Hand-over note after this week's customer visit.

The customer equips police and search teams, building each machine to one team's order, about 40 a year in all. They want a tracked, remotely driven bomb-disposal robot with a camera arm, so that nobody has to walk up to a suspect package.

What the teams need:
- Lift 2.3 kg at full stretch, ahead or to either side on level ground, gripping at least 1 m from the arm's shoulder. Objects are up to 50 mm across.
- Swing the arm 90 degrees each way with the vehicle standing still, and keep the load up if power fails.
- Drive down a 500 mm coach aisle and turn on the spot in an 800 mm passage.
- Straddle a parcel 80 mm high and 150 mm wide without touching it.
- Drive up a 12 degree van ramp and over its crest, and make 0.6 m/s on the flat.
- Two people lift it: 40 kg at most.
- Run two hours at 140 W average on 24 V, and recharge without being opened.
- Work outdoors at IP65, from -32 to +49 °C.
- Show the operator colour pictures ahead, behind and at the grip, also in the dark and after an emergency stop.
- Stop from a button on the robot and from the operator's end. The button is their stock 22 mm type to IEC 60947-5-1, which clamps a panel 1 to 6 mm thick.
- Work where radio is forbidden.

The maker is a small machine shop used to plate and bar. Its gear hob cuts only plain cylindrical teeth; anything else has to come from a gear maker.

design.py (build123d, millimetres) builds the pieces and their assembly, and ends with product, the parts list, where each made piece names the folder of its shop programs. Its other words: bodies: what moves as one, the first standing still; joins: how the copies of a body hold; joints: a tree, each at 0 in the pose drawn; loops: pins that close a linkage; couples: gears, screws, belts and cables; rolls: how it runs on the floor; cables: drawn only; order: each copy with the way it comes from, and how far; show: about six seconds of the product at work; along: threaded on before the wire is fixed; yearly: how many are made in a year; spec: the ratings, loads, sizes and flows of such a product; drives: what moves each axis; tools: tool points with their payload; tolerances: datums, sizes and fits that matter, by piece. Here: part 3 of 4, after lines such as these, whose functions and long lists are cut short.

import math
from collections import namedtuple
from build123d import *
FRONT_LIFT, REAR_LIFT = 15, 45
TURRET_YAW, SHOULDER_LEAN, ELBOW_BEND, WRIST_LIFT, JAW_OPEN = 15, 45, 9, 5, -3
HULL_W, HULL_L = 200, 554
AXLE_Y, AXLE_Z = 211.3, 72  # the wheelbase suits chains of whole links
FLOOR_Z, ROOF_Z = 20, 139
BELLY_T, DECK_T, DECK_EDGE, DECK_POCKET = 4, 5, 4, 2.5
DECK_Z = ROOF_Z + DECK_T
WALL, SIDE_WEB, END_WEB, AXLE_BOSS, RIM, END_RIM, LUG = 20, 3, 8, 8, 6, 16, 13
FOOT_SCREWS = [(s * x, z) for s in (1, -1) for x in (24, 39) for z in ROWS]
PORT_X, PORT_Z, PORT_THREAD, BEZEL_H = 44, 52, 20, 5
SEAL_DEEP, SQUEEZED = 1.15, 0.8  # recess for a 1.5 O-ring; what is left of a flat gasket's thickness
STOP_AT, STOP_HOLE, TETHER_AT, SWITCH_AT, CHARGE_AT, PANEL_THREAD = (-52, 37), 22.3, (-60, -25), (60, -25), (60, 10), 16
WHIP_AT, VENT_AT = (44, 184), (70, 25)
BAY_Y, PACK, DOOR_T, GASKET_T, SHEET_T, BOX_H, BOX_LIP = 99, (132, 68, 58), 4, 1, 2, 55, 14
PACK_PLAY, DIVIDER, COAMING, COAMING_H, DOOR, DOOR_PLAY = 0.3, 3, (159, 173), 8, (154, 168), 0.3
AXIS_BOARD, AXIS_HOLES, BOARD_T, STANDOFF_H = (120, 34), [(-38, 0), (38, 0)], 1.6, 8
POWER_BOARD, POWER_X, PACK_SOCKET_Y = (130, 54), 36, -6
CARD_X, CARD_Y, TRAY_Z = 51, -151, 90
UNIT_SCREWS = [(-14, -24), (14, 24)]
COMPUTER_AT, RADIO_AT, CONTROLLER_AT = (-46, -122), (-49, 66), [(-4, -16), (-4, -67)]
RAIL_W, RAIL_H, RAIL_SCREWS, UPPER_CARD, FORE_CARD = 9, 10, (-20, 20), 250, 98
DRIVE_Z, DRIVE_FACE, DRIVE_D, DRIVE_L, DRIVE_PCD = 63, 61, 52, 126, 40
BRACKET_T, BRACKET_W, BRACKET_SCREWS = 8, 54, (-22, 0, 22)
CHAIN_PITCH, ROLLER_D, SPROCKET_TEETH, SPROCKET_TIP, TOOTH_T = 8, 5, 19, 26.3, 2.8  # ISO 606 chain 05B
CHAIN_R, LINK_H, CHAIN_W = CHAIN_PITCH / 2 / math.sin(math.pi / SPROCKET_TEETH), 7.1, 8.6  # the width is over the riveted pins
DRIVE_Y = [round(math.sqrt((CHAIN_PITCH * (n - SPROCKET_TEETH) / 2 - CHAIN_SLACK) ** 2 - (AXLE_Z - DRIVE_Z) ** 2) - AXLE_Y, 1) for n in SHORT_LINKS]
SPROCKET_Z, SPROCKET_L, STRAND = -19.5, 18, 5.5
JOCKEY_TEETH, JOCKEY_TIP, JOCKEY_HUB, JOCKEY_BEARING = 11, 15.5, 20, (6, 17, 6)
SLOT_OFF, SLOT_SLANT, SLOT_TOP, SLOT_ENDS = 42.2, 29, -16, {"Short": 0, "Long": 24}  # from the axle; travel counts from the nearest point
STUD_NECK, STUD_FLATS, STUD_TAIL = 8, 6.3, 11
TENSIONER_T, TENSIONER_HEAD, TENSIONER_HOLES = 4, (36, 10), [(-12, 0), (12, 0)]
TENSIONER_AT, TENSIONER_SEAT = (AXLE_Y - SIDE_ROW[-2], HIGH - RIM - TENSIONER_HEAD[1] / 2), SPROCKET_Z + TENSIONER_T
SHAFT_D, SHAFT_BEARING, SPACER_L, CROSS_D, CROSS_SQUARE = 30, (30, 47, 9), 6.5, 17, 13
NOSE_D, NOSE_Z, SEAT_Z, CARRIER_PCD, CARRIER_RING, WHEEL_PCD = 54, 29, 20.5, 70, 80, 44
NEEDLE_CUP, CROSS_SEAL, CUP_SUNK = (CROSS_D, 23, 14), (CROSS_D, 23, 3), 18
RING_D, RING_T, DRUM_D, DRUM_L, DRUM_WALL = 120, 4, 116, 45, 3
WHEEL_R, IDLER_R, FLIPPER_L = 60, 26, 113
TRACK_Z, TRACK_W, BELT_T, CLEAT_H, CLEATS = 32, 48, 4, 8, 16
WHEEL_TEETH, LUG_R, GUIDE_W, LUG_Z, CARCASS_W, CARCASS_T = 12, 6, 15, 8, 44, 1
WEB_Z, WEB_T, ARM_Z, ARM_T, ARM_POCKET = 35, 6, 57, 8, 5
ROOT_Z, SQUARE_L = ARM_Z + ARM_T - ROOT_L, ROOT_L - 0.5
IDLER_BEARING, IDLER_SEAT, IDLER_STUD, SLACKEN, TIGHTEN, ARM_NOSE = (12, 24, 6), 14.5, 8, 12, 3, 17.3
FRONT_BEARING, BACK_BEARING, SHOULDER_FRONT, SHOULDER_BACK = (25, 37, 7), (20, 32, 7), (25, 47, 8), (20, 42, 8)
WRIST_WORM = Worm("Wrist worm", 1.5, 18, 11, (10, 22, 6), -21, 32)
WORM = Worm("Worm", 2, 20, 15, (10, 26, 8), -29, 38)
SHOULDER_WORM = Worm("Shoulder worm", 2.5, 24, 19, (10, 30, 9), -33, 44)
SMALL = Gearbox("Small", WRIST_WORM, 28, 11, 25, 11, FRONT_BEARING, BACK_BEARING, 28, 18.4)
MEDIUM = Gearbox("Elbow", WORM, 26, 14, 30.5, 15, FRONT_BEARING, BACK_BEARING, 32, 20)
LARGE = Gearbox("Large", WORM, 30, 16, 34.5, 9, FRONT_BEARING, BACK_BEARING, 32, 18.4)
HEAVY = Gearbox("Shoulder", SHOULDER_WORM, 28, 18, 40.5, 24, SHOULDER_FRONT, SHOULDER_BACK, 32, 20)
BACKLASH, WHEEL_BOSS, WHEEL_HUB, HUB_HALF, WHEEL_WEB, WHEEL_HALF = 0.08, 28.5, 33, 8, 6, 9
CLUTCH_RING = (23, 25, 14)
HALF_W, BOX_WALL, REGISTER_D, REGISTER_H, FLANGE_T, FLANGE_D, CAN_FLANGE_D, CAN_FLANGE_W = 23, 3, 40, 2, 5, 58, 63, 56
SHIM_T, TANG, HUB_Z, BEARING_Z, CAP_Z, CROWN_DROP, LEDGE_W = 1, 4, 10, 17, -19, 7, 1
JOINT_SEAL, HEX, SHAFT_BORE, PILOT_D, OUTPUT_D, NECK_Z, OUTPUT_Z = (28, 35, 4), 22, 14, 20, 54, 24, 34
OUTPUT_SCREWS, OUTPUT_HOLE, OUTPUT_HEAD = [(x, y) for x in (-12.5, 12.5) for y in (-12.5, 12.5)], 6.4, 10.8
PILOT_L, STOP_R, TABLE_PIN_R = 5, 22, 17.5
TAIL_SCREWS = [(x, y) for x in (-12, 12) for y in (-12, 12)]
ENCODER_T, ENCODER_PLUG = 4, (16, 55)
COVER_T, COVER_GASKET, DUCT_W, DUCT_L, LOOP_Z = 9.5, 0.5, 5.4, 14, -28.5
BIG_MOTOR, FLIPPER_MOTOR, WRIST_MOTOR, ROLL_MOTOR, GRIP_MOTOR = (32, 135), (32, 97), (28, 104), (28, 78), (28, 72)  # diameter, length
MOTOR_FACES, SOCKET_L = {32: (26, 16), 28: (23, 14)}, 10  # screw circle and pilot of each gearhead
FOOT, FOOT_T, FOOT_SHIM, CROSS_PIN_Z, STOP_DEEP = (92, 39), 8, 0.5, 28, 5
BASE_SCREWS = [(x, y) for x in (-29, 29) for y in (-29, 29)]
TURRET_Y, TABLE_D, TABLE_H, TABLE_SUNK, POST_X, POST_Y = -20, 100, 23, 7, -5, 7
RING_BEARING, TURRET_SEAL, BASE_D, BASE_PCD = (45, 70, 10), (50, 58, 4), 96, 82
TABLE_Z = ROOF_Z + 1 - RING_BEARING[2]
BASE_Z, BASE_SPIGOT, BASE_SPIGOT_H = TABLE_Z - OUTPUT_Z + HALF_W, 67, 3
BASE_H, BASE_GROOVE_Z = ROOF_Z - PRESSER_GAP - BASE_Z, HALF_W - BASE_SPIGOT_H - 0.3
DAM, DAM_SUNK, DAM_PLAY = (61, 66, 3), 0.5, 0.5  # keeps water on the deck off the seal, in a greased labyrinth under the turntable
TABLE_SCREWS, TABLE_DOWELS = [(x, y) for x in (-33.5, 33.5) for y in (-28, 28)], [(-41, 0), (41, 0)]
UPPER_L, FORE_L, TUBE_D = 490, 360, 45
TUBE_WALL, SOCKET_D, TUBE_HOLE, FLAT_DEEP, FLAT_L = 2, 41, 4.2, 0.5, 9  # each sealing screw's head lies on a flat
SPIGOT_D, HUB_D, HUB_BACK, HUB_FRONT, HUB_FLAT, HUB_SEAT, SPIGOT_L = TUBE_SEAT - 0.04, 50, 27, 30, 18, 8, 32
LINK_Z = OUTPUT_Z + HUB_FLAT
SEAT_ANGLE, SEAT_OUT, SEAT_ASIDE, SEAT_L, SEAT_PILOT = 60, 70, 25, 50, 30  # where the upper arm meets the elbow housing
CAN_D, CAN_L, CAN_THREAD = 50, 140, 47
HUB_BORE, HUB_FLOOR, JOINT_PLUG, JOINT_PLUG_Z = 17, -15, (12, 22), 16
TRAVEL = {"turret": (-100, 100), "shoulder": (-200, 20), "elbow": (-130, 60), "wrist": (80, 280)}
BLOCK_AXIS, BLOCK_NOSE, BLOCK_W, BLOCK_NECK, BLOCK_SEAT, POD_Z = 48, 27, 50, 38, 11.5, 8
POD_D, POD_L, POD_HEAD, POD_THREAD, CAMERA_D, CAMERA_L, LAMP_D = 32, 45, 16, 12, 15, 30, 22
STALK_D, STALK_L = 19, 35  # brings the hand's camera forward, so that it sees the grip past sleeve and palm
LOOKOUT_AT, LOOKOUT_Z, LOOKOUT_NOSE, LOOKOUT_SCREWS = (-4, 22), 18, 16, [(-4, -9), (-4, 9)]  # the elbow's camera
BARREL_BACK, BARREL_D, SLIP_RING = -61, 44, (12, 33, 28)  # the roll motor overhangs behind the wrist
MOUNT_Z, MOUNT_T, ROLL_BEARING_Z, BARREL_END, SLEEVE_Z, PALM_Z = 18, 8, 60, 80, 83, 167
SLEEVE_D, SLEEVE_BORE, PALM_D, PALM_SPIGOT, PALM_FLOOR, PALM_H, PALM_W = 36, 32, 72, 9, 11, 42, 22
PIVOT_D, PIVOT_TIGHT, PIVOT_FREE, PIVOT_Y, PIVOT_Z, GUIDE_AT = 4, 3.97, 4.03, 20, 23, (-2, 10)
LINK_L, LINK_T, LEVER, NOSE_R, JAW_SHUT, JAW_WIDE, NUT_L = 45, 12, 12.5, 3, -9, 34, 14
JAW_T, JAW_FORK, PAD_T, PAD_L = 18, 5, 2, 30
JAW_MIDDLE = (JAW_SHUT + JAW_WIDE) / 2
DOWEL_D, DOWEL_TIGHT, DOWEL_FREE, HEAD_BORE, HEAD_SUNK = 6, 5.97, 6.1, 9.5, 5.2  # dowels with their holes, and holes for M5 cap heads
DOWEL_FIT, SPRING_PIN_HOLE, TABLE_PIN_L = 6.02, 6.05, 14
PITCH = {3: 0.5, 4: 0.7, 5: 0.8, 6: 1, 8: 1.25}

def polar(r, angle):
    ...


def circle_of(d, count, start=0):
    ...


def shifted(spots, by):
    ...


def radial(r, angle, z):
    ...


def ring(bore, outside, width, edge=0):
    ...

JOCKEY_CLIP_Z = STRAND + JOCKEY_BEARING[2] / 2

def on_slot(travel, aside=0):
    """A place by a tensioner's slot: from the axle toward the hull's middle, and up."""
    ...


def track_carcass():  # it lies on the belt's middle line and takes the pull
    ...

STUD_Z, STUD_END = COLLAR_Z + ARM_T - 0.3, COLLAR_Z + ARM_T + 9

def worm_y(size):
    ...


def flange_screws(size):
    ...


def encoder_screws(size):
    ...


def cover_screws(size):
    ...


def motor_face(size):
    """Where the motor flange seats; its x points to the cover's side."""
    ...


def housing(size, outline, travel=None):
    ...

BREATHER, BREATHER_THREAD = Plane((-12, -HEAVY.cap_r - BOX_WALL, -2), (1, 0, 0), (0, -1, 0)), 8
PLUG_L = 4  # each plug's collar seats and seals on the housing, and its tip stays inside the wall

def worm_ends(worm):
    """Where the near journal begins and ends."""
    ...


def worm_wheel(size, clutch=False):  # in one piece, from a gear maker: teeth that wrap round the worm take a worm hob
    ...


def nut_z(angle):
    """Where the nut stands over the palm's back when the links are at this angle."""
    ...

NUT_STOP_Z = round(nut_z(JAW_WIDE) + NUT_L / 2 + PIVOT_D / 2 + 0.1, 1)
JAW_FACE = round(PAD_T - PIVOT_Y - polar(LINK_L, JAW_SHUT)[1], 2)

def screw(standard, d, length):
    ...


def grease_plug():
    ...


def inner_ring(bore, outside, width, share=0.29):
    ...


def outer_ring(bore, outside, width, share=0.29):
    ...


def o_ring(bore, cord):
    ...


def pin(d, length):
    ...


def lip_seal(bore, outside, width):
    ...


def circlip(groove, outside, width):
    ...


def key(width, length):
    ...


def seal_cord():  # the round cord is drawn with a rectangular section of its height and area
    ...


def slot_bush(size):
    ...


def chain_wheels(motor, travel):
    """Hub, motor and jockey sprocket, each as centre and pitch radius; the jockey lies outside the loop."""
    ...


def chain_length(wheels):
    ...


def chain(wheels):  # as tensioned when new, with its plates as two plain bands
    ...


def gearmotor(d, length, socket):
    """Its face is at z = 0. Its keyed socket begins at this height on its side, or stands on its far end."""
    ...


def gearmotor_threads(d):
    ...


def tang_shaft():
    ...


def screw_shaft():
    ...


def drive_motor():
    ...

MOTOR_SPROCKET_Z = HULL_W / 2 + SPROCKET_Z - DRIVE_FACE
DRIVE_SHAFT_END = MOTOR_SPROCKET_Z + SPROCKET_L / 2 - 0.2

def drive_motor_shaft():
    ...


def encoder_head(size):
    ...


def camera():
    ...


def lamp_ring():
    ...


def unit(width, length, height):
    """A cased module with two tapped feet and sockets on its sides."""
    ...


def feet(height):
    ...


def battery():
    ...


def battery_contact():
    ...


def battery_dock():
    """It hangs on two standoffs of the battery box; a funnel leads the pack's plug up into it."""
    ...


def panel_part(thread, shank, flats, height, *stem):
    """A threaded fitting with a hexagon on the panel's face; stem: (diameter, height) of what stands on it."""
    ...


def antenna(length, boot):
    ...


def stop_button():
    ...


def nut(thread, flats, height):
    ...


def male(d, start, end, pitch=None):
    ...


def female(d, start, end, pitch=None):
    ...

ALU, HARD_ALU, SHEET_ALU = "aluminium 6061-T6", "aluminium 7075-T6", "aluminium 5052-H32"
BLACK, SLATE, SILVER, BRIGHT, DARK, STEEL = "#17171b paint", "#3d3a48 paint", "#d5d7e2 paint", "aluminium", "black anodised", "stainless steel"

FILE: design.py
MADE = {
    (ALU, BLACK): "Side frame, Front plate, Rear plate, Belly plate, Battery door, Drum, Shoulder housing, Elbow housing, Shoulder cover, Elbow cover, "
                  "Motor can, Shoulder foot, Elbow socket",
    (ALU, SLATE): "Upper arm tube, Forearm tube, Link hub",
    (ALU, SILVER): "Deck, Turntable",
    (ALU, BRIGHT): "Camera bezel, Motor bracket, Axle carrier, Short shaft spacer, Long shaft spacer, Long bore spacer, "
                   "Flipper housing, Turret housing, Wrist housing, Small bearing cap, Elbow bearing cap, Large bearing cap, Shoulder bearing cap, Wrist cover, "
                   "Open cover, Motor plate, Can flange, Wrist flange, Gearbox foot, Turret base, Board rail, Camera pod, Hand camera pod, Camera block, "
                   "Camera bracket, Hand barrel, Barrel cap, Roll motor mount, Gripper sleeve, Chain tensioner, Short chain tensioner, Tensioner packer, Turret dam",
    (HARD_ALU, BLACK): "Flipper arm, Palm",
    (HARD_ALU, DARK): "Driven link, Guide link",
    (HARD_ALU, BRIGHT): "Roll spindle, Jaw, Joint shaft, Drive shaft",
    (SHEET_ALU, BRIGHT): "Battery box, Card tray",
    ("stainless steel 303", STEEL): "Flipper hub, Clutch collar, Idler axle, Jockey stud",
    ("stainless steel 304", STEEL): "Wheel spacer, Front spacer, Foot shim, Turret shim",
    ("stainless steel 304", BLACK): "Wheel clamp ring",
    ("stainless steel 420", STEEL): "Cross shaft",
    ("steel C45", "blackened steel"): "Hub sprocket, Motor sprocket, Jockey sprocket",
    ("case-hardening steel 16MnCr5", "steel"): "Wrist worm, Worm, Shoulder worm",
    ("phosphor bronze", "bronze"): "Grip nut",
    ("acetal (POM)", "black plastic"): "Track wheel, Tip idler",
    ("rubber NR", "black rubber"): "Track, Jaw pad",
    ("rubber NBR", "black rubber"): "Small gasket, Elbow gasket, Large gasket, Shoulder gasket",
    ("rubber EPDM", "black rubber"): "Door gasket",
    ("foam", "dark grey foam"): "Battery pad",
    ("FR4", "green plastic"): "Axis board, Power board",
}
pieces, makers = {}, {}
for (material, finish), names in MADE.items():
    for name in names.split(", "):
        folder = name.lower().replace(" ", "_")
        pieces[name], makers[name] = {"folder": folder, "material": material, "finish": finish}, (globals()["make_" + folder],)
pieces["Bright link hub"], makers["Bright link hub"] = {**pieces["Link hub"], "finish": SILVER}, makers["Link hub"]
pieces["Camera bezel"]["threads"] = [male(PORT_THREAD, (0, 0, -2), (0, 0, -16), 1)]
pieces["Front plate"]["threads"] = [female(PORT_THREAD, (x, PORT_Z, 0), (x, PORT_Z, -WALL), 1) for x in (PORT_X, -PORT_X)]
pieces["Rear plate"]["threads"] = pieces["Front plate"]["threads"][:1]
pieces["Can flange"]["threads"] = [male(CAN_THREAD, (0, 0, FLANGE_T + 2.5), (0, 0, FLANGE_T + 12), 1)]
pieces["Motor can"]["threads"] = [female(CAN_THREAD, (0, 0, 2.5), (0, 0, 14), 1)]
pieces["Idler axle"]["threads"] = [male(IDLER_STUD, (0, 0, STUD_Z + 1.5), (0, 0, STUD_END))]
pieces["Jockey stud"]["threads"] = [male(6, (0, 0, -TENSIONER_T - 1), (0, 0, -STUD_TAIL))]
pieces["Camera pod"]["threads"] = pieces["Hand camera pod"]["threads"] = [male(POD_THREAD, (0, 0, -2), (0, 0, -9), 1)]
pieces["Camera block"]["threads"] = [female(POD_THREAD, (BLOCK_NOSE, 0, POD_Z), (BLOCK_NOSE - 10, 0, POD_Z), 1)]
pieces["Camera bracket"]["threads"] = [female(POD_THREAD, (LOOKOUT_NOSE, 0, LOOKOUT_Z), (LOOKOUT_NOSE - 10, 0, LOOKOUT_Z), 1)]


def buy(name, sold_as, *maker, **more):
    pieces[name], makers[name] = {"bought": sold_as, **more}, maker


for name, standard, d, length in [
    ("Plate screw", "ISO10642", 4, 12), ("Drive motor screw", "ISO10642", 4, 16), ("Mount screw", "ISO10642", 5, 16), ("Cover screw", "ISO10642", 3, 16),
    ("Motor screw", "ISO10642", 3, 12), ("End screw", "ISO7380", 5, 30), ("Foot screw", "ISO7380", 5, 16), ("Carrier screw", "ISO7380", 4, 12),
    ("Drum screw", "ISO7380", 4, 16), ("Tube screw", "ISO7380", 4, 6), ("Board screw", "ISO7380", 3, 6), ("Encoder screw", "ISO7380", 3, 10),
    ("Flipper screw", "ISO7380", 6, 12), ("Draw screw", "ISO4762", 4, 25), ("Flange screw", "ISO4762", 3, 10), ("Socket screw", "ISO4762", 4, 12),
    ("Turret screw", "ISO4762", 5, 25), ("Hub screw", "ISO4762", 6, 35), ("Hand screw", "ISO4762", 6, 20), ("Rail screw", "ISO7380", 4, 8),
    ("Tensioner screw", "ISO7380", 5, 12), ("Table screw", "ISO4762", 6, 25),
]:
    sealed = "" if name in ("Motor screw", "Board screw", "Encoder screw", "Flipper screw", "Draw screw", "Tensioner screw") else ", self-sealing"  # its ring isn't drawn
    grade = "A4-80" if name in ("Hub screw", "Hand screw", "Table screw") else "A2-70"
    buy(name, f"{standard} M{d}x{length} {grade} with thread lock patch{sealed}", screw, standard, d, length, finish=STEEL)
for name, sold_as, size, grams in [
    ("Front bearing", "BEARING 6805", FRONT_BEARING, 0), ("Back bearing", "BEARING 6804", BACK_BEARING, 0),
    ("Shoulder front bearing", "ball bearing 16005-2RS, 25 x 47 x 8", (*SHOULDER_FRONT, 0.4), 58),
    ("Shoulder back bearing", "ball bearing 16004-2RS, 20 x 42 x 8", (*SHOULDER_BACK, 0.4), 49),
    ("Wrist worm bearing", "angular-contact ball bearing 71900 AC, 10 x 22 x 6", WRIST_WORM.bearing, 9),
    ("Worm bearing", "angular-contact ball bearing 7000 AC, 10 x 26 x 8", WORM.bearing, 19),
    ("Shoulder worm bearing", "angular-contact ball bearing 7200 B, 10 x 30 x 9", SHOULDER_WORM.bearing, 31),
    ("Axle bearing", "ball bearing 6906-2RS, 30 x 47 x 9", SHAFT_BEARING, 48),
    ("Idler bearing", "sealed stainless ball bearing S6901-2RS, 12 x 24 x 6", IDLER_BEARING, 11),
    ("Jockey bearing", "ball bearing 606-2RS, 6 x 17 x 6", JOCKEY_BEARING, 6),
    ("Turret bearing", "crossed-roller bearing RB4510UU, 45 x 70 x 10", (*RING_BEARING, 0.45), 170),
]:
    steel = "stainless steel 420" if "stainless" in sold_as else "bearing steel 100Cr6"
    for side, maker, share in (("inner", inner_ring, 0.35), ("outer", outer_ring, 0.65)):
        buy(f"{name} {side} ring", sold_as, maker, *size, **({"grams": round(share * grams), "material": steel, "finish": "steel"} if grams else {}))
NBR = {"material": "rubber NBR", "finish": "black rubber"}
for name, size in [("Joint seal", JOINT_SEAL), ("Cross shaft seal", CROSS_SEAL), ("Turret seal", TURRET_SEAL), ("Grip seal", (8, 14, 4))]:
    buy(name, "rotary shaft lip seal {} x {} x {}, NBR".format(*size), lip_seal, *size, **NBR)
buy("Axle seal", "rotary shaft lip seal 32 x 42 x 7, NBR, stainless garter", lip_seal, 32, 42, 7, **NBR)
for name, bore in [("Port O-ring", 20), ("Can O-ring", CAN_THREAD - 2), ("Carrier O-ring", CARRIER_RING)]:
    buy(name, f"ORING {bore}x1.5", o_ring, bore, 1.5, **NBR)
for name, shaft, *size in [("Joint circlip", 20, 19, 23.4, 1.2), ("Roll circlip", 25, 23.9, 28.4, 1.2), ("Axle circlip", 30, 28.6, 35.6, 1.5), ("Jockey circlip", 6, 5.7, 8.4, 0.7)]:
    buy(name, f"circlip DIN 471 {shaft} x {size[2]}", circlip, *size, material="spring steel", finish="blackened steel", flexible=True)
buy("Idler circlip", "stainless circlip DIN 471 12 x 1", circlip, 11.5, 15, 1, material="stainless spring steel 301", finish=STEEL, flexible=True)
for name, d, length in [("Stop pin", DOWEL_D, 24), ("Turret stop pin", DOWEL_D, 14), ("Palm pin", PIVOT_D, PALM_W), ("Jaw pin", PIVOT_D, JAW_T)]:
    buy(name, f"hardened stainless dowel pin ISO 8734 {d} x {length}, C1", pin, d, length, material="stainless steel 420", finish=STEEL)
buy("Block dowel", f"ISO2338 {DOWEL_D}x12", pin, DOWEL_D, 12, finish=STEEL)
buy("Cross pin", "coiled spring pin ISO 8748 6 x 28", pin, 6, 28, material="spring steel", finish="blackened steel")
buy("Table pin", f"coiled spring pin ISO 8748 6 x {TABLE_PIN_L}", pin, SPRING_PIN_HOLE, TABLE_PIN_L, material="spring steel", finish="blackened steel")
buy("Axle key", "parallel key DIN 6885 A 5 x 5 x 14", key, 5, 14, material="steel C45", finish="steel")
buy("Motor key", "parallel key DIN 6885 A 4 x 4 x 14", key, 4, 14, material="steel C45", finish="steel")
buy("Flipper washer", "wide washer ISO 7093 M6, A2", ring, 6.4, 18, 1.6, material="stainless steel 304", finish=STEEL)
buy("Sprocket washer", "wide washer 4.3 x 16 x 1.5, A2", ring, 4.3, 16, 1.5, material="stainless steel 304", finish=STEEL)
buy("Idler washer", "thick washer DIN 7349 M8, A2", ring, 8.4, 21, 4, material="stainless steel 304", finish=STEEL)
buy("Idler nut", "thin nut ISO 4035 M8, A2, with thread lock patch", nut, IDLER_STUD, 13, 4, material="stainless steel 304", finish=STEEL, threads=[female(IDLER_STUD, (0, 0, 0), (0, 0, 4))])
buy("Jockey washer", "ISO7089 M6, stainless", ring, 6.4, 12, 1.6, finish=STEEL)
buy("Jockey nut", "ISO4032 M6, stainless, with thread lock patch", nut, 6, 10, 5.2, finish=STEEL)
for worm, bore in [(WRIST_WORM, 16), (WORM, 19), (SHOULDER_WORM, 22)]:
    buy(f"{worm.name} shim", f"shim ring DIN 988 {bore} x {worm.bearing[1]} x {SHIM_T}", ring, bore, worm.bearing[1] - 0.1, SHIM_T, material="spring steel", finish="steel")
for name, size in [(size.name, size) for size in (SMALL, MEDIUM, LARGE, HEAVY)] + [("Clutch", LARGE)]:
    bore = f"{CLUTCH_RING[1]} H7" if name == "Clutch" else f"hexagon {HEX}"
    buy(f"{name} worm wheel", f"hobbed throated worm wheel CuSn12, module {size.worm.module}, {size.teeth} teeth, {size.width} wide, single-start right-hand, centres {worm_y(size):g}, bore {bore}",
        worm_wheel, size, name == "Clutch", material="phosphor bronze", finish="bronze")
buy("Grease plug", f"collared stainless screw plug M6 x {PLUG_L} with captive NBR seal and thread lock patch", grease_plug, material="stainless steel 304", finish="blackened steel",
    threads=[male(6, (0, 0, 0), (0, 0, -PLUG_L))])
buy("Standoff", f"STANDOFF M3x{STANDOFF_H}", ring, 3, 4.2, STANDOFF_H)
buy("Slip clutch ring", "tolerance ring torque limiter 23 x 25 x 14, slips at 60 N m", ring, CLUTCH_RING[0] - 0.04, CLUTCH_RING[1] + 0.04, CLUTCH_RING[2], 0.3,
    material="stainless spring steel 301", finish=STEEL, grams=4)
buy("Needle cup", "sealed drawn-cup needle roller bearing HK1714-RS, 17 x 23 x 14", ring, CROSS_D + 0.04, NEEDLE_CUP[1] + 0.04, NEEDLE_CUP[2], 0.4,
    material="bearing steel 100Cr6", finish="steel", grams=13)
for name, size in [("Shaft liner", (12, SHAFT_BORE, OUTPUT_Z + PILOT_L - CAP_Z + ENCODER_T)), ("Lead bush", (5, 9, 10)), ("Pod bush", (5, POD_THREAD - 1, 8)),
                   ("Cover bush", (CROSS_D, CROSS_D + 2, 2.5)), ("Block liner", (12, SHAFT_BORE, 8))]:  # push fits, drawn at their bores' size
    buy(name, "silicone cable sleeve {} x {}, {} long".format(*size), ring, *size, material="silicone", finish="grey rubber")
for name, size in [("Slot bush", LARGE), ("Wrist slot bush", SMALL)]:
    buy(name, "thin-wall silicone sleeve 10 x 0.2, flattened in its slot", slot_bush, size, material="silicone", finish="grey rubber")
buy("Joint plug", "keyed in-line connector pair {} x {}, 20 ways, 7 A".format(*JOINT_PLUG), pin, *JOINT_PLUG, finish="black plastic", grams=8)
buy("Track carcass", f"endless woven aramid belt {CARCASS_W} x {CARCASS_T}, 519 long, dipped to bond to rubber", track_carcass, material="fabric", finish="yellow fabric", grams=25)
buy("Seal cord", "endless EPDM seal cord 2.5 mm", seal_cord, material="rubber EPDM", finish="black rubber")
CHAINS = {"Left short chain": (1, -1), "Left long chain": (1, 1), "Right short chain": (-1, -1), "Right long chain": (-1, 1)}
jockey_travel = {}
for name, (side, end) in CHAINS.items():
    span = abs(end * AXLE_Y - DRIVE_Y[side < 0])
    links = 2 * math.ceil((2 * math.hypot(span, AXLE_Z - DRIVE_Z) / CHAIN_PITCH + SPROCKET_TEETH) / 2)
    taut = CHAIN_PITCH * (links - SPROCKET_TEETH) + 2 * math.pi * CHAIN_R
    jockey_travel[name] = next(SLOT_TOP + k / 2 for k in range(40) if chain_length(chain_wheels(span, SLOT_TOP + k / 2)) > taut)
    buy(name, f"roller chain 05B-1, 8 mm pitch, {links} links, closed by a rivet link", chain, chain_wheels(span, jockey_travel[name]),
        material="steel", finish="blackened steel", grams=round(1.45 * links))
DRIVE_NAME = "DC gear motor 24 V 150 W, 52 mm planetary gearbox 30:1, 13 N m, with encoder and 0.6 N m spring brake"
buy("Drive motor", DRIVE_NAME, drive_motor, finish="blackened steel", grams=1150, threads=[female(4, (x, y, 0), (x, y, -10)) for x, y in circle_of(DRIVE_PCD, 4, 45)])
buy("Drive motor shaft", DRIVE_NAME, drive_motor_shaft, finish="steel", grams=40, threads=[female(4, (0, 0, DRIVE_SHAFT_END), (0, 0, DRIVE_SHAFT_END - 13))])
ROLL_SOCKET = ROLL_MOTOR[1] - 2 * SOCKET_L
# Each gives its joint's rated torque, the first five through a worm that passes only a third, as it does with stiff, cold grease.
for name, size, socket, grams, sold_as in [
    ("Flipper", FLIPPER_MOTOR, FLIPPER_MOTOR[1] - SOCKET_L, 440, "80 W, 32 mm planetary gearbox 45:1, 4.5 N m"),
    ("Turret", BIG_MOTOR, BIG_MOTOR[1] - SOCKET_L, 480, "50 W, 32 mm planetary gearbox 45:1, 2.5 N m, with encoder and 0.1 N m spring brake"),
    ("Shoulder", BIG_MOTOR, BIG_MOTOR[1] - SOCKET_L, 510, "80 W, 32 mm planetary gearbox 86:1, 7.5 N m, with encoder and 0.1 N m spring brake"),
    ("Elbow", BIG_MOTOR, BIG_MOTOR[1] - SOCKET_L, 480, "50 W, 32 mm planetary gearbox 66:1, 3.7 N m, with encoder and 0.1 N m spring brake"),
    ("Wrist", WRIST_MOTOR, WRIST_MOTOR[1], 270, "30 W, 28 mm planetary gearbox 51:1, 1.4 N m, with encoder and 0.04 N m spring brake"),
    ("Roll", ROLL_MOTOR, ROLL_SOCKET, 200, "10 W, 28 mm planetary gearbox 400:1, 4 N m, with encoder"),
    ("Grip", GRIP_MOTOR, GRIP_MOTOR[1], 170, "10 W, 28 mm planetary gearbox 64:1, 1 N m, with encoder, thrust bearing and M6 lead screw"),
]:
    sold_as = "suppressed DC gear motor 24 V " + sold_as
    buy(f"{name} motor", sold_as, gearmotor, *size, socket, finish="blackened steel", grams=grams, threads=gearmotor_threads(size[0]))
    buy(f"{name} motor shaft", sold_as, screw_shaft if name == "Grip" else tang_shaft, finish="steel", grams=10)
pieces["Grip motor shaft"]["threads"] = [male(6, (0, 0, -9), (0, 0, -34))]
SLIP_RING_NAME = "through-bore slip ring {} x {} x {}, 6 ways, 24 V 2 A".format(*SLIP_RING)
CAMERA_NAME = "sealed low-light colour camera with white and infrared LED ring, 24 V 2 W"
for name, size, grams in [("Encoder", LARGE, 8), ("Shoulder encoder", HEAVY, 11)]:
    sold_as = f"absolute magnetic ring encoder, 20 mm bore, {size.back[1] + 12} mm head, SSI, 3.3 V"
    buy(f"{name} head", sold_as, encoder_head, size, finish="green plastic", grams=grams)
    buy(f"{name} ring", sold_as, ring, 20.04, 27, ENCODER_T, finish="blackened steel", grams=6)
buy("Slip ring stator", SLIP_RING_NAME, ring, 23.2, *SLIP_RING[1:], finish="black plastic", grams=25)
buy("Slip ring rotor", SLIP_RING_NAME, ring, SLIP_RING[0] + 0.04, 23, SLIP_RING[2], finish="brass", grams=20)
buy("Camera", CAMERA_NAME, camera, finish="black plastic", grams=16)
buy("Camera lamp ring", CAMERA_NAME, lamp_ring, finish="#e6f6ff plastic", grams=2)
buy("Speed controller", "DC servo speed controller 24 V 15 A, CAN, with brake output and encoder input", unit, 44, 56, 16, finish=BRIGHT, grams=85, threads=feet(16))
buy("Computer", "embedded computer 9-36 V 8 W with inertial sensor, CAN, Ethernet, fibre port and five powered video inputs", unit, 50, 84, 18, finish=BRIGHT, grams=150, threads=feet(18))
buy("Radio", "COFDM video and AES-128 data radio 9-36 V 10 W, one antenna socket", unit, 50, 64, 18, finish=BRIGHT, grams=160, threads=feet(18))
buy("Battery", "sealed lithium-ion battery 24 V 9 Ah with protection, thermistor, charge gauge and pull strap", battery, finish="dark green plastic", grams=1150)
DOCK_NAME = "blind-mate battery connector with two floating blades, 40 A"
buy("Battery dock", DOCK_NAME, battery_dock, material="PBT-GF30", finish="black plastic")
buy("Battery contact", DOCK_NAME, battery_contact, material="brass", finish="brass")
buy("Antenna socket", "sealed 50 ohm bulkhead antenna socket M10 x 1", panel_part, 10, 8, 13, 2.5, (8, 9.5), material="brass", finish="chrome",
    threads=[male(10, (0, 0, 0), (0, 0, -8), 1), male(8, (0, 0, 2.5), (0, 0, 9.5), 1)])
buy("Whip antenna", "springy whip antenna 50 ohm, 258 mm", antenna, 258, 50, finish="black plastic", grams=35, threads=[female(8, (0, 0, 0), (0, 0, 8), 1)])
buy("Breather", "gearbox breather M8 x 1 with riser and membrane, IP67", panel_part, BREATHER_THREAD, 4.5, 11, 3, (7, 30), finish="blackened steel", grams=9,
    threads=[male(BREATHER_THREAD, (0, 0, 0), (0, 0, -4.5), 1)])
buy("Pressure vent", "PTFE membrane pressure vent M12 x 1.5, IP68", panel_part, 12, 7, 16, 3, (14, 6.5), finish="grey plastic", grams=3, threads=[male(12, (0, 0, 0), (0, 0, -7), 1.5)])
buy("Tether socket", "capped fibre tether socket M16 x 1, IP68", panel_part, 16, 18, 20, 3, (18, 14), finish="chrome", grams=30, threads=[male(16, (0, 0, 0), (0, 0, -18), 1)])
buy("Charge socket", "capped charging socket M16 x 1, 2 ways, 10 A, IP68", panel_part, 16, 18, 20, 3, (18, 12), finish="chrome", grams=25, threads=[male(16, (0, 0, 0), (0, 0, -18), 1)])
buy("Main switch", "sealed two-pole rotary switch M16 x 1, off / on without radio / on with radio, pull to turn to the last, IP67, 30 V 4 A", panel_part, 16, 24, 20, 3, (16, 12), finish="black plastic", grams=25, threads=[male(16, (0, 0, 0), (0, 0, -24), 1)])
buy("Stop button", "emergency stop button 22 mm, IP65, normally closed, 24 V 3 A", stop_button, finish="red plastic", grams=35, threads=[male(22, (0, 0, 0), (0, 0, -16), 1)])
buy("Stop button nut", "panel nut M22 x 1", nut, 22, 27, 5, material="brass", finish="chrome", threads=[female(22, (0, 0, 0), (0, 0, 5), 1)])


# ---------------------------------------------------------------- where each copy sits, what it moves with, and the order of assembly
places, bodies = {name: [] for name in pieces}, {"hull": []}
joins, joints, couples, loops, drives, tracks = [], [], [], [], [], []
X, Y, Z = Vector(1, 0, 0), Vector(0, 1, 0), Vector(0, 0, 1)
OVER = Rot(180, 0, 0)


def point(frame, *at):
    return [round(v, 3) for v in (frame * Pos(*at)).position]


def way(frame, direction=Z):
    return [round(v, 6) for v in (frame * Pos(direction)).position - frame.position]


def up(frame, z):
    return frame * Pos(0, 0, z)


def pattern(frame, spots, z=0, turn=Rot()):
    return [frame * Pos(x, y, z) * turn for x, y in spots]


def copy(piece, place, body):
    places[piece].append(place)
    bodies.setdefault(body, []).append(f"{piece}-{len(places[piece])}")
    return bodies[body][-1]


def sealant(one, other):
    joins.append([one, other, "glue"])  # flange sealant in a screwed seam, which parts again once the screws are out


def hinge(name, on, moves, frame, travel=None):
    joints.append({"name": name, "type": "hinge", "on": on, "moves": moves, "at": point(frame), "axis": way(frame), **({"range": travel} if travel else {})})


class Bench:
    """A sub-assembly. Directions are given in its frame; its copies move with its body unless another is named."""

    def __init__(self, name, frame, body):
        self.name, self.frame, self.body, self.steps = name, frame, body, []

    def step(self, names, side=None, travel=60, **how):
        self.steps.append({"put": names, **({"from": way(self.frame, side), "travel": travel} if side else {}), **how})

    def put(self, piece, place, side=None, travel=60, body=None, **fixed):
        names = [copy(piece, p, body or self.body) for p in (place if isinstance(place, list) else [place])]
        self.step(names, side, travel)
        joins.extend([name, other, how] for how, other in fixed.items() for name in names)
        return names[0]

    def pair(self, fixed, moving, side=None, travel=60):
        """The two parts of a bought unit, each as (piece, place, body)."""
        names = [copy(*fixed), copy(*moving)]
        self.step(names, side, travel)
        return names

    def bearing(self, name, place, turns_with, housing, side, travel=60, fit="press"):
        outer, inner = self.pair((f"{name} outer ring", place, self.body), (f"{name} inner ring", place, turns_with), side, travel)
        if housing:
            joins.append([outer, housing, fit])  # k5 journals and the seats drawn at their nominal size (K7) grip by their limits
        return inner

    def take(self, group, side=None, travel=60, **how):
        self.steps.append({"group": group.name, "steps": group.steps})
        self.step(["@" + group.name], side, travel, **how)


def fit_camera(bench, case, frame, front, side):
    """The case is screwed home first; the camera is then turned until its view is level, and bonded."""
    holder = bench.put(case, frame, side, 20)
    eye, _ = bench.pair(("Camera", up(frame, front), bench.body), ("Camera lamp ring", up(frame, front), bench.body), side, 40)
    joins.append([eye, holder, "glue"])
    return holder

def worm_module(joint, frame, angle, on, moves, rating):
    """Builds one worm gearbox with its motor; angle is that of the output."""
    kind = joint.split()[-1].rstrip("s").capitalize()
    size = {"Shoulder": HEAVY, "Elbow": MEDIUM, "Wrist": SMALL}.get(kind, LARGE)
    worm_name, (near_z, _) = size.worm.name, worm_ends(size.worm)
    front_name, back_name, encoder = (f"Shoulder {name.lower()}" if size is HEAVY else name for name in ("Front bearing", "Back bearing", "Encoder"))
    output, rotor = frame * Rot(0, 0, angle), f"{joint} worm"
    bench, spindle = Bench(f"{joint} module", frame, on), Bench(f"{joint} shaft", output, moves)
    face = frame * motor_face(size).location
    worm_axis = up(face, -size.worm.face) * Rot(0, 0, 90 + size.teeth * angle)
    case = bench.put(f"{kind} housing", frame)
    far = bench.bearing(f"{worm_name} bearing", up(worm_axis, size.worm.floor), rotor, None, X, 90)  # both slide into the housing, and are clamped endwise
    bench.put("Joint seal", up(frame, HALF_W - 0.5 - JOINT_SEAL[2]), Z, press=case)
    front = bench.bearing(front_name, up(frame, BEARING_Z - size.front[2]), moves, case, -Z)
    if kind == "Flipper":
        shaft = bench.put("Flipper hub", output, Z, body=moves, press=front)
        bed = bench.put("Slip clutch ring", up(output, 0.1 - CLUTCH_RING[2] / 2), -Z, body=moves, press=shaft)  # the wheel slips on it in a fall
    else:
        shaft = bed = spindle.put("Joint shaft", output, press=front)
        spindle.put("Turret stop pin" if kind == "Turret" else "Stop pin", output * Pos(-STOP_R, 0, HALF_W - 4.5), Z, press=shaft)
        spindle.put("Shaft liner", up(output, CAP_Z - ENCODER_T), Z, press=shaft)
        bench.take(spindle, Z, 70)
    if size is not HEAVY:
        bench.put("Front spacer", up(output, WHEEL_HALF), -Z, body=moves)
    wheel = bench.put(f"{'Clutch' if kind == 'Flipper' else size.name} worm wheel", output, -Z, body=moves, press=bed)
    if kind == "Flipper":
        bench.put("Clutch collar", output, -Z, body=moves)
    elif size is not HEAVY:
        bench.put("Wheel spacer", up(output, -HUB_Z), -Z, body=moves)
    lid = Bench(f"{joint} cap", frame, on)
    holder = lid.put(f"{size.name} bearing cap", frame, press=case)
    joins.append([lid.bearing(back_name, up(frame, -BEARING_Z), moves, holder, Z), shaft, "press"])
    bench.take(lid, -Z)
    bench.put("Joint circlip", up(output, -BEARING_Z - 1.25), -Z, body=moves, snap=shaft)
    _, magnet = bench.pair((f"{encoder} head", up(frame, CAP_Z - ENCODER_T), on), (f"{encoder} ring", up(output, CAP_Z - ENCODER_T), moves), -Z)
    joins.append([magnet, shaft, "glue"])
    bench.put("Encoder screw", pattern(frame, encoder_screws(size), CAP_Z - ENCODER_T, OVER), -Z)
    cartridge = Bench(rotor, worm_axis, on)  # the near bearing is pressed on with the worm standing on the anvil
    worm = cartridge.put(worm_name, worm_axis, body=rotor)
    near = cartridge.bearing(f"{worm_name} bearing", up(worm_axis, near_z), rotor, case, Z, fit="glue")  # retaining compound keeps the worm in while its motor is off
    bench.take(cartridge, X, size.worm.face - size.worm.floor + 3, lead=math.pi * size.worm.module, at=point(worm_axis))
    joins.extend([[near, worm, "press"], [far, worm, "glue"]])  # a weak, oil-tolerant retaining compound keeps the far ring from creeping on its journal
    bench.put(f"{worm_name} shim", up(face, -REGISTER_H - SHIM_T), X)  # picked by gauging, to leave the worm no end play
    power = Bench(f"{joint} motor", face, on)
    bench.flange = power.put({"Shoulder": "Can flange", "Elbow": "Can flange", "Wrist": "Wrist flange"}.get(kind, "Motor plate"), face)
    if kind != "Turret":
        power.put("Wrist slot bush" if kind == "Wrist" else "Slot bush", up(face, -REGISTER_H), -Z, glue=bench.flange)
    seated = up(face, FLANGE_T) * Rot(0, 0, 90 if kind == "Turret" else 0)
    motor = power.pair((f"{kind} motor", seated, on), (f"{kind} motor shaft", up(worm_axis, size.worm.face + FLANGE_T), rotor), Z)
    power.put("Motor screw", pattern(face, circle_of(MOTOR_FACES[size.motor][0], 4, 45), -REGISTER_H, OVER), -Z)
    bench.take(power, X)
    if on != "hull":
        sealant(bench.flange, case)
    bench.put("Flange screw", pattern(face, flange_screws(size), FLANGE_T), X, 150)
    if kind in ("Shoulder", "Elbow"):
        bench.put("Can O-ring", up(face, FLANGE_T + 1.25), X, 150)
        bench.put("Motor can", up(face, FLANGE_T), X, 150)
    bench.put(f"{size.name} gasket", up(frame, -HALF_W - COVER_GASKET), -Z)
    back = up(frame, -HALF_W - SQUEEZED * COVER_GASKET)
    if kind == "Elbow":
        lookout, post = Bench("elbow cover", frame, on), back * Pos(*LOOKOUT_AT, -COVER_T) * OVER
        plate = lookout.put("Elbow cover", back)
        bracket = lookout.put("Camera bracket", post, -Z)
        sealant(bracket, plate)
        lookout.put("Lead bush", up(post, -2), Z, press=plate)
        lookout.put("Board screw", pattern(post, LOOKOUT_SCREWS, -2, OVER), Z)
        bench.take(lookout, -Z)
    else:
        plate = bench.put("Open cover" if on == "hull" else f"{kind} cover", back, -Z)
    if kind == "Turret":
        bench.put("Cover bush", up(back, -COVER_T - 0.5), -Z, press=plate)
    bench.put("Cover screw", pattern(back, cover_screws(size), -COVER_T, OVER), -Z)
    if kind == "Elbow":
        sealant(fit_camera(bench, "Camera pod", post * radial(LOOKOUT_NOSE, 0, LOOKOUT_Z).location, POD_L, X), bracket)
    hinge(joint, on, moves, frame, [end - angle for end in TRAVEL.get(joint, ())])
    hinge(rotor, on, rotor, worm_axis)
    couples.append({"follows": rotor, "drive": joint, "ratio": size.teeth, "between": [worm, wheel]})
    drives.append({"joint": joint, "by": motor, **dict(zip(("rated", "peak", "speed"), rating)), "brake": kind != "Flipper"})  # worm and gearhead alone hold the flippers
    bench.case, bench.shaft = case, shaft
    return bench


def end_face(end):
    """The outside of the front (-1) or rear (1) plate at the axle's height."""
    return Plane((0, end * HULL_L / 2, AXLE_Z), (-end, 0, 0), (0, end, 0)).location


def flipper_frame(end):
    return Plane((0, end * AXLE_Y, AXLE_Z), (0, -end, 0), (-end, 0, 0)).location


def side_face(side, y=0, z=AXLE_Z):
    """The outside of the robot's left (1) or right (-1) frame."""
    return Plane((side * HULL_W / 2, y, z), (0, side, 0), (side, 0, 0)).location


ENDS, SIDES = {-1: ("Front", FRONT_LIFT), 1: ("Rear", REAR_LIFT)}, {1: "left", -1: "right"}
end_plates, sprockets, cross_shafts = [], {}, {}


def end_unit(end):
    title, lift = ENDS[end]
    name, face, frame = f"{title.lower()} flippers", end_face(end), flipper_frame(end)
    gearbox = worm_module(name, frame, 180 - lift, "hull", name, (45, 60, 25))
    output = frame * Rot(0, 0, 180 - lift)
    gearbox.put("Gearbox foot", up(face, -END_WEB - FOOT_SHIM - FOOT_T), -X)
    gearbox.put("Mount screw", pattern(face, TAIL_SCREWS, -END_WEB - FOOT_SHIM), -X)
    cross = cross_shafts[end] = gearbox.put("Cross shaft", output, Z, 250, body=name)
    cross_pin = gearbox.put("Cross pin", output * radial(-14, 0, CROSS_PIN_Z).location, Vector(polar(1, -lift)), 35, body=name, press=cross)
    joins.append([cross_pin, gearbox.shaft, "press"])
    bench = Bench(f"{title.lower()} end", face, "hull")
    end_plates.append(bench.put(f"{title} plate", face))
    for port in pattern(face, [(PORT_X, PORT_Z), (-PORT_X, PORT_Z)][: 2 if end < 0 else 1]):
        bench.put("Port O-ring", up(port, -0.58), Z)
        fit_camera(bench, "Camera bezel", port, BEZEL_H, Z)
    if end > 0:
        bench.put("Tether socket", face * Pos(*TETHER_AT), Z)
        bench.put("Charge socket", face * Pos(*CHARGE_AT), Z)
        bench.put("Main switch", face * Pos(*SWITCH_AT), Z)
        bench.put("Stop button", face * Pos(*STOP_AT), Z)
        bench.put("Stop button nut", face * Pos(*STOP_AT, -SIDE_WEB - 5), -Z)
    bench.put("Foot shim", up(face, -END_WEB - FOOT_SHIM), -Z)
    bench.take(gearbox, -Z)
    bench.put("Foot screw", pattern(face, FOOT_SCREWS), Z)  # tightened only once both sides are on and their needle cups have lined the shaft up
    return bench


def side_unit(side):
    face = side_face(side)
    bench = Bench(f"{SIDES[side]} side", face, "hull")
    wall = bench.put("Side frame", face)
    for plate in end_plates:
        sealant(wall, plate)
    for end, (title, lift) in ENDS.items():
        axle, wheel, out = side_face(side, end * AXLE_Y), f"{title.lower()} {SIDES[side]} wheel", DRUM_L
        turned = axle * Rot(0, 0, lift if side == end else 180 - lift)
        hub, spindle = Bench(f"{wheel} carrier", axle, "hull"), Bench(f"{wheel} shaft", axle, wheel)
        case = hub.put("Axle carrier", axle)
        hub.put("Axle seal", up(axle, NOSE_Z + out - 0.5) * OVER, Z, press=case)  # its lip faces the water
        shaft = spindle.put("Drive shaft", turned)
        spindle.put("Needle cup", up(turned, ROOT_Z - 1 + out - CUP_SUNK), Z, press=shaft)
        spindle.put("Cross shaft seal", up(turned, ROOT_Z - 1.5 + out) * OVER, Z, press=shaft)
        hub.take(spindle, Z, 130)  # a fitting sleeve leads the lip over the shaft's shoulder, and comes off before the bearings go in
        joins.append([hub.bearing("Axle bearing", up(axle, SEAT_Z + out - SHAFT_BEARING[2]), wheel, case, -Z, 110), shaft, "press"])
        hub.put("Long bore spacer", up(axle, SHAFT_BEARING[2] - 4), -Z, 110)
        hub.put("Long shaft spacer", up(axle, SHAFT_BEARING[2] - 4), -Z, 110, body=wheel)
        joins.append([hub.bearing("Axle bearing", up(axle, -4), wheel, case, -Z), shaft, "press"])
        hub.put("Carrier O-ring", up(axle, 0.58), -Z)
        bench.take(hub, Z)
        sealant(bench.put("Drum", up(axle, RING_T), Z, 110), case)
        bench.put("Drum screw", pattern(axle, circle_of(CARRIER_PCD, 6), RING_T + DRUM_WALL), Z, 110)
        bench.put("Short shaft spacer", up(axle, -4 - SPACER_L), -Z, body=wheel)
        bench.step([copy("Axle key", turned * radial(SHAFT_D / 2 - 3, 0, SPROCKET_Z).location, wheel)], path=[way(turned, 4 * X), way(turned, -40 * Z)])
        sprockets[side, end] = bench.put("Hub sprocket", up(turned, SPROCKET_Z) * (OVER if end > 0 else Rot()), -Z, body=wheel)
        bench.put("Axle circlip", up(axle, SPROCKET_Z - SPROCKET_L / 2 - 1.55), -Z, body=wheel, snap=shaft)
        hinge(wheel, "hull", wheel, axle)
    for name in (name for name in CHAINS if CHAINS[name][0] == side):
        fit_tensioner(bench, name)
    return bench


def chain_frame(side, end, z):
    """On an axle, this far outside the hull's side; x points to the hull's middle, and y up."""
    return Pos(side * (HULL_W / 2 + z), 0) * flipper_frame(end)


def fit_tensioner(bench, name):
    side, end = CHAINS[name]
    body, outward, beside = f"{name.lower()} jockey", -side * end, chain_frame(side, end, SPROCKET_Z)
    lying = lambda middle: up(chain_frame(side, end, middle), -TENSIONER_T / 2)
    axis = beside * Pos(*on_slot(jockey_travel[name])) * Rot(0, 0, SLOT_SLANT - 90) * (Rot() if side > 0 else OVER)
    arm, wheel = Bench(f"{name.lower()} tensioner", axis, "hull"), Bench(body, axis, body)
    stud = arm.put("Jockey stud", axis)
    sprockets[name] = wheel.put("Jockey sprocket", up(axis, STRAND))
    joins.append([wheel.bearing("Jockey bearing", up(axis, JOCKEY_CLIP_Z - JOCKEY_BEARING[2]), "hull", sprockets[name], -Z), stud, "press"])
    arm.take(wheel, Z)
    arm.put("Jockey circlip", up(axis, JOCKEY_CLIP_Z + 0.05), Z, snap=stud)
    arm.put("Short chain tensioner" if name == "Left short chain" else "Chain tensioner", lying(SPROCKET_Z + end * TENSIONER_T / 2), -Z)
    arm.put("Jockey washer", up(axis, -TENSIONER_T) * OVER, -Z)
    arm.put("Jockey nut", up(axis, -TENSIONER_T - 1.6) * OVER, -Z)  # slackened again to rivet and tension the chain
    if end < 0:
        bench.put("Tensioner packer", lying(SPROCKET_Z + TENSIONER_T / 2) * Pos(*TENSIONER_AT), -Z)
    bench.take(arm, -Z)
    heads = chain_frame(side, end, SPROCKET_Z - (TENSIONER_T if end < 0 else 0))
    bench.put("Tensioner screw" if end > 0 else "Foot screw", pattern(heads, shifted(TENSIONER_HOLES, TENSIONER_AT), 0, OVER if outward > 0 else Rot()), -Z)
    hinge(body, "hull", body, Pos(up(axis, STRAND).position) * Rot(0, 90 * side, 0))


def drive_unit(side):
    face, name = up(side_face(side, DRIVE_Y[side < 0], DRIVE_Z), DRIVE_FACE - HULL_W / 2), f"{SIDES[side]} drive"
    bench = Bench(name, face, "hull")
    bench.put("Motor bracket", face)
    motor = bench.pair(("Drive motor", face, "hull"), ("Drive motor shaft", face, name), -Z)
    bench.put("Drive motor screw", pattern(face, circle_of(DRIVE_PCD, 4, 45), BRACKET_T), Z)
    bench.put("Motor key", face * radial(3.5, 0, MOTOR_SPROCKET_Z).location, X, body=name)
    sprockets[side] = bench.put("Motor sprocket", up(face, MOTOR_SPROCKET_Z), Z, body=name)
    bench.put("Sprocket washer", up(face, MOTOR_SPROCKET_Z + SPROCKET_L / 2), Z, body=name)
    bench.put("Carrier screw", up(face, MOTOR_SPROCKET_Z + SPROCKET_L / 2 + 1.5), Z, body=name)
    hinge(name, "hull", name, face)
    drives.append({"joint": name, "by": motor, "rated": 10, "peak": 20, "speed": 690, "brake": True})
    return bench


def fit_track(robot, side, end):
    title, lift = ENDS[end]
    corner, flippers, outward = f"{title.lower()} {SIDES[side]}", f"{title.lower()} flippers", side * X
    frame = up(side_face(side, end * AXLE_Y), DRUM_L) * Rot(0, 0, lift if side == end else 180 - lift)
    tip, wheel = frame * Pos(FLIPPER_L, 0), f"{corner} wheel"
    big = robot.put("Track wheel", up(frame, TRACK_Z), outward, body=wheel)
    robot.put("Wheel clamp ring", up(frame, WEB_Z + WEB_T), outward, body=wheel)
    robot.put("Carrier screw", pattern(frame, circle_of(WHEEL_PCD, 6), WEB_Z + WEB_T + SHEET_T), outward, body=wheel)
    arm, idler = Bench(f"{corner} flipper", frame, flippers), Bench(f"{corner} idler", up(tip, TRACK_Z), f"{corner} idler")
    axle = arm.put("Idler axle", idler.frame)
    small = idler.put("Tip idler", idler.frame)
    for face, turn in ((Z, Rot()), (-Z, OVER)):
        joins.append([idler.bearing("Idler bearing", up(idler.frame * turn, IDLER_SEAT), flippers, small, face), axle, "press"])
    arm.take(idler, -Z)
    arm.put("Idler circlip", up(idler.frame, -IDLER_SEAT - IDLER_BEARING[2] - 1.15), -Z, snap=axle)
    arm.put("Flipper arm", up(frame, ARM_Z), Z, press=cross_shafts[end])
    arm.put("Draw screw", frame * radial(FLIPPER_L + ARM_NOSE, 0, ARM_Z + ARM_T / 2).location, X)
    arm.put("Idler washer", up(tip, ARM_Z + ARM_T), Z)
    arm.put("Idler nut", up(tip, ARM_Z + ARM_T + 4), Z)
    robot.take(arm, outward)
    robot.put("Flipper washer", up(frame, ARM_Z + ARM_T), outward, body=flippers)
    robot.put("Flipper screw", up(frame, ARM_Z + ARM_T + 1.6), outward, body=flippers)
    belt = Bench(f"{corner} track", up(frame, TRACK_Z), flippers)
    carcass, track = belt.put("Track carcass", belt.frame), copy("Track", belt.frame, flippers)
    belt.step([track], in_place="poured")
    joins.append([track, carcass, "overmould"])
    robot.take(belt, in_place="wound")  # the endless track is worked over wheel and slackened idler, and then drawn to 100 N a strand
    tracks.append([wheel, track])
    hinge(f"{corner} idler", flippers, f"{corner} idler", up(tip, TRACK_Z))
    couples.append({"follows": f"{corner} idler", "drive": wheel, "between": [small, big], "belt": track})


def fit_board(bench, piece, frame, holes, side=Z):
    bench.put(piece, frame, side)
    bench.put("Board screw", pattern(frame, holes, BOARD_T), side)


def tube_axis(link, aside=0):
    """Along a link's tube; x points to the joint's flange."""
    return up(link, LINK_Z + aside) * Rot(0, 90, 0)


def tube_screws(bench, heights, angles=(90, 270), piece="Tube screw", r=TUBE_D / 2 - FLAT_DEEP):
    for angle in angles:
        bench.put(piece, [bench.frame * radial(r, angle, z).location for z in heights], Vector(polar(1, angle)), 20)


def card_place(link, card):
    floor = math.sqrt((TUBE_D / 2 - TUBE_WALL) ** 2 - (RAIL_W / 2) ** 2)
    return tube_axis(link) * radial(floor, 90, HUB_FRONT + card).location * OVER


def link_unit(title, hub, link, card, body):
    bench, rail = Bench(title.lower(), tube_axis(link), body), Bench(f"{title.lower()} board", card_place(link, card), body)
    bench.tube = bench.put(f"{title} tube", up(bench.frame, HUB_FRONT))
    neck = Bench(f"{title.lower()} hub", bench.frame, body)
    joins.append([neck.put(hub, bench.frame), bench.tube, "glue"])  # epoxy; the board goes in and out at the tube's other end
    neck.put("Joint plug", up(bench.frame, JOINT_PLUG_Z), Z)
    bench.take(neck, -Z)
    tube_screws(bench, [HUB_FRONT + SPIGOT_L / 2])
    rail.put("Board rail", rail.frame)
    fit_board(rail, "Axis board", up(rail.frame, RAIL_H), AXIS_HOLES)
    bench.take(rail, Z, 260)  # with all its leads plugged on
    tube_screws(bench, [HUB_FRONT + card + z for z in RAIL_SCREWS], (90,), "Rail screw")
    return bench


def fit_link(robot, bench, link, screws="Hub screw", heads=LINK_Z + HUB_SEAT):
    outward = Vector(way(link))
    robot.put("Port O-ring", up(link, OUTPUT_Z + 0.58), outward, 10, body=bench.body)
    robot.take(bench, outward, 15)
    robot.put(screws, pattern(link, OUTPUT_SCREWS, heads), outward, 85, body=bench.body)


WORLD, DECK, BELLY, BAY = Pos(), Pos(0, 0, DECK_Z), Pos(0, 0, FLOOR_Z - BELLY_T), Pos(0, BAY_Y, FLOOR_Z)
TURRET = Pos(0, TURRET_Y, TABLE_Z - OUTPUT_Z) * Rot(0, 0, 90)
TABLE = Pos(0, TURRET_Y, TABLE_Z + TABLE_H) * Rot(0, 0, TURRET_YAW)
SHOULDER = TABLE * Plane((POST_X, POST_Y, FOOT_T + HALF_W + worm_y(HEAVY)), (0, 1, 0), (-1, 0, 0)).location
UPPER = SHOULDER * Rot(0, 0, SHOULDER_LEAN - 90)
ELBOW = UPPER * Pos(UPPER_L, -SEAT_ASIDE, LINK_Z) * OVER * Rot(0, 0, 180 - SEAT_ANGLE)
FORE = ELBOW * Rot(0, 0, ELBOW_BEND)
WRIST = FORE * Pos(FORE_L, -worm_y(SMALL), LINK_Z) * Rot(0, 180, 0)
HAND_LINK = WRIST * Rot(0, 0, 180 - WRIST_LIFT)
HAND = tube_axis(HAND_LINK, BLOCK_AXIS - HUB_FLAT)
CARDS = [Pos(s * CARD_X, CARD_Y, TRAY_Z + STANDOFF_H) * Rot(0, 0, 90) for s in (1, -1)]
BOX = up(BAY, COAMING_H)
POWER = BOX * Pos(POWER_X, 0, BOX_H - SHEET_T + STANDOFF_H) * Rot(0, 0, 90)


def deck_unit():
    bench = worm_module("turret", TURRET, TURRET_YAW, "hull", "turret", (25, 45, 25))
    centre = Pos(0, TURRET_Y)
    base = bench.put("Turret base", up(centre, BASE_Z), Z)
    bench.put("Turret screw", pattern(centre, BASE_SCREWS, BASE_Z + BASE_H - HEAD_SUNK), Z)
    inner = bench.bearing("Turret bearing", up(centre, TABLE_Z), "turret", base, Z)
    bench.put("Turret shim", up(centre, TABLE_Z + RING_BEARING[2]), Z)
    deck = bench.put("Deck", Pos(0, 0, ROOF_Z), Z)
    bench.put("Plate screw", pattern(centre, circle_of(BASE_PCD, 8, 22.5), DECK_Z), Z)
    bench.put("Turret seal", up(centre, DECK_Z - 3.7), Z, press=deck)
    bench.put("Turret dam", up(centre, DECK_Z - DAM_SUNK), Z, glue=deck)
    bench.put("Table pin", TABLE * Pos(0, TABLE_PIN_R, -TABLE_H - TABLE_PIN_L / 2), Z, body="turret", press=bench.shaft)
    table = Bench("turntable", TABLE, "turret")  # its dowels are pressed in while its rim lies on the anvil
    bench.table = table.put("Turntable", up(TABLE, -TABLE_H), press=inner)
    table.put("Block dowel", pattern(TABLE, TABLE_DOWELS, -7), Z, press=bench.table)
    bench.take(table, Z)
    bench.put("Table screw", pattern(TABLE, OUTPUT_SCREWS, -TABLE_SUNK), Z, body="turret")
    for piece, at in (("Computer", COMPUTER_AT), ("Radio", RADIO_AT)):
        bench.put(piece, Pos(*at, ROOF_Z - makers[piece][3]), -Z if piece == "Computer" else Y, 240)
        bench.put("Plate screw", pattern(DECK, shifted(UNIT_SCREWS, at)), Z)
    bench.put("Antenna socket", DECK * Pos(*WHIP_AT), Z)
    bench.put("Pressure vent", DECK * Pos(*VENT_AT), Z)
    return bench


NUT_TRAVEL = [round(nut_z(angle) - nut_z(JAW_OPEN), 3) for angle in (JAW_SHUT, JAW_WIDE)]
TOOL_Z = PALM_Z + PIVOT_Z + LINK_L + JAW_FORK + PAD_L / 2


def gripper_unit():
    bench, base = Bench("gripper", HAND, "gripper"), up(HAND, PALM_Z)
    palm = bench.palm = bench.put("Palm", base)
    bench.put("Grip seal", up(base, 3), Z, press=palm)
    back = base * OVER * Rot(0, 0, 45)
    motor = bench.pair(("Grip motor", back, "gripper"), ("Grip motor shaft", back, "grip screw"), -Z)
    bench.put("Cover screw", pattern(base, circle_of(MOTOR_FACES[GRIP_MOTOR[0]][0], 2, 90), PALM_FLOOR), Z)
    slider = bench.put("Grip nut", base * radial(0, 0, nut_z(JAW_OPEN)).location, Z, body="grip nut")
    bench.put("Palm pin", base * radial(-PALM_W / 2, 0, NUT_STOP_Z).location, X, press=palm)  # stops the nut when the jaws are wide open
    hinge("grip screw", "gripper", "grip screw", base)
    joints.append({"name": "grip", "type": "slide", "on": "gripper", "moves": "grip nut", "at": point(base, 0, 0, nut_z(JAW_OPEN)), "axis": way(HAND), "range": NUT_TRAVEL})
    couples.append({"follows": "grip screw", "drive": "grip", "ratio": -360 / PITCH[6], "between": [motor[1], slider]})
    drives.append({"joint": "grip", "by": motor, "rated": 1100, "peak": 1300, "speed": 1.4})
    for which, s in (("upper", 1), ("lower", -1)):
        name, driven, guide = f"{which} jaw", f"{which} driven link", f"{which} guide link"
        root = base * Plane((0, s * PIVOT_Y, PIVOT_Z), (0, 0, 1), (-s, 0, 0)).location
        knuckle = root * Pos(*polar(LINK_L, JAW_OPEN))
        pivots, pins = (pattern(frame, [(0, 0), GUIDE_AT], turn=Rot(0, 0, JAW_OPEN)) for frame in (root, knuckle))
        finger = Bench(name, knuckle, name)
        jaw = finger.put("Jaw", knuckle)
        finger.put("Jaw pad", knuckle * Pos(JAW_FORK + PAD_L / 2, JAW_FACE) * Rot(90, 0, 0), -Y, glue=jaw)
        finger.put("Driven link", pivots[0], -X, body=driven)
        finger.put("Guide link", pivots[1], Y, body=guide)
        finger.put("Jaw pin", [up(at, -JAW_T / 2) for at in pins], Z, press=jaw)
        bench.take(finger, s * Y)
        bench.put("Palm pin", [up(at, -PALM_W / 2) for at in pivots], X, press=palm)
        hinge(driven, "gripper", driven, pivots[0], [JAW_SHUT - JAW_OPEN, JAW_WIDE - JAW_OPEN])
        hinge(guide, "gripper", guide, pivots[1], [JAW_SHUT - JAW_OPEN, JAW_WIDE - JAW_OPEN])
        hinge(name, driven, name, knuckle, [JAW_OPEN - JAW_WIDE, JAW_OPEN - JAW_SHUT])
        loops.append({"type": "slot", "between": ["grip nut", driven], "at": point(pivots[0], *polar(LEVER, -90 - JAW_MIDDLE)), "axis": way(root), "along": way(HAND, Y)})
        loops.append({"between": [name, guide], "at": point(pins[1]), "axis": way(root)})
    return bench


def block_unit():
    bench = Bench("hand camera block", up(HAND_LINK, OUTPUT_Z), "hand")
    bench.block = bench.put("Camera block", bench.frame)
    bench.put("Block liner", up(bench.frame, 17.5), -Z, press=bench.block)
    bench.put("Pod bush", bench.frame * radial(PILOT_D / 2, 0, POD_Z).location, X, press=bench.block)  # keeps the camera's lead off the cross hole's edge
    sealant(fit_camera(bench, "Hand camera pod", bench.frame * radial(BLOCK_NOSE, 0, POD_Z).location, STALK_L + POD_L, X), bench.block)
    return bench
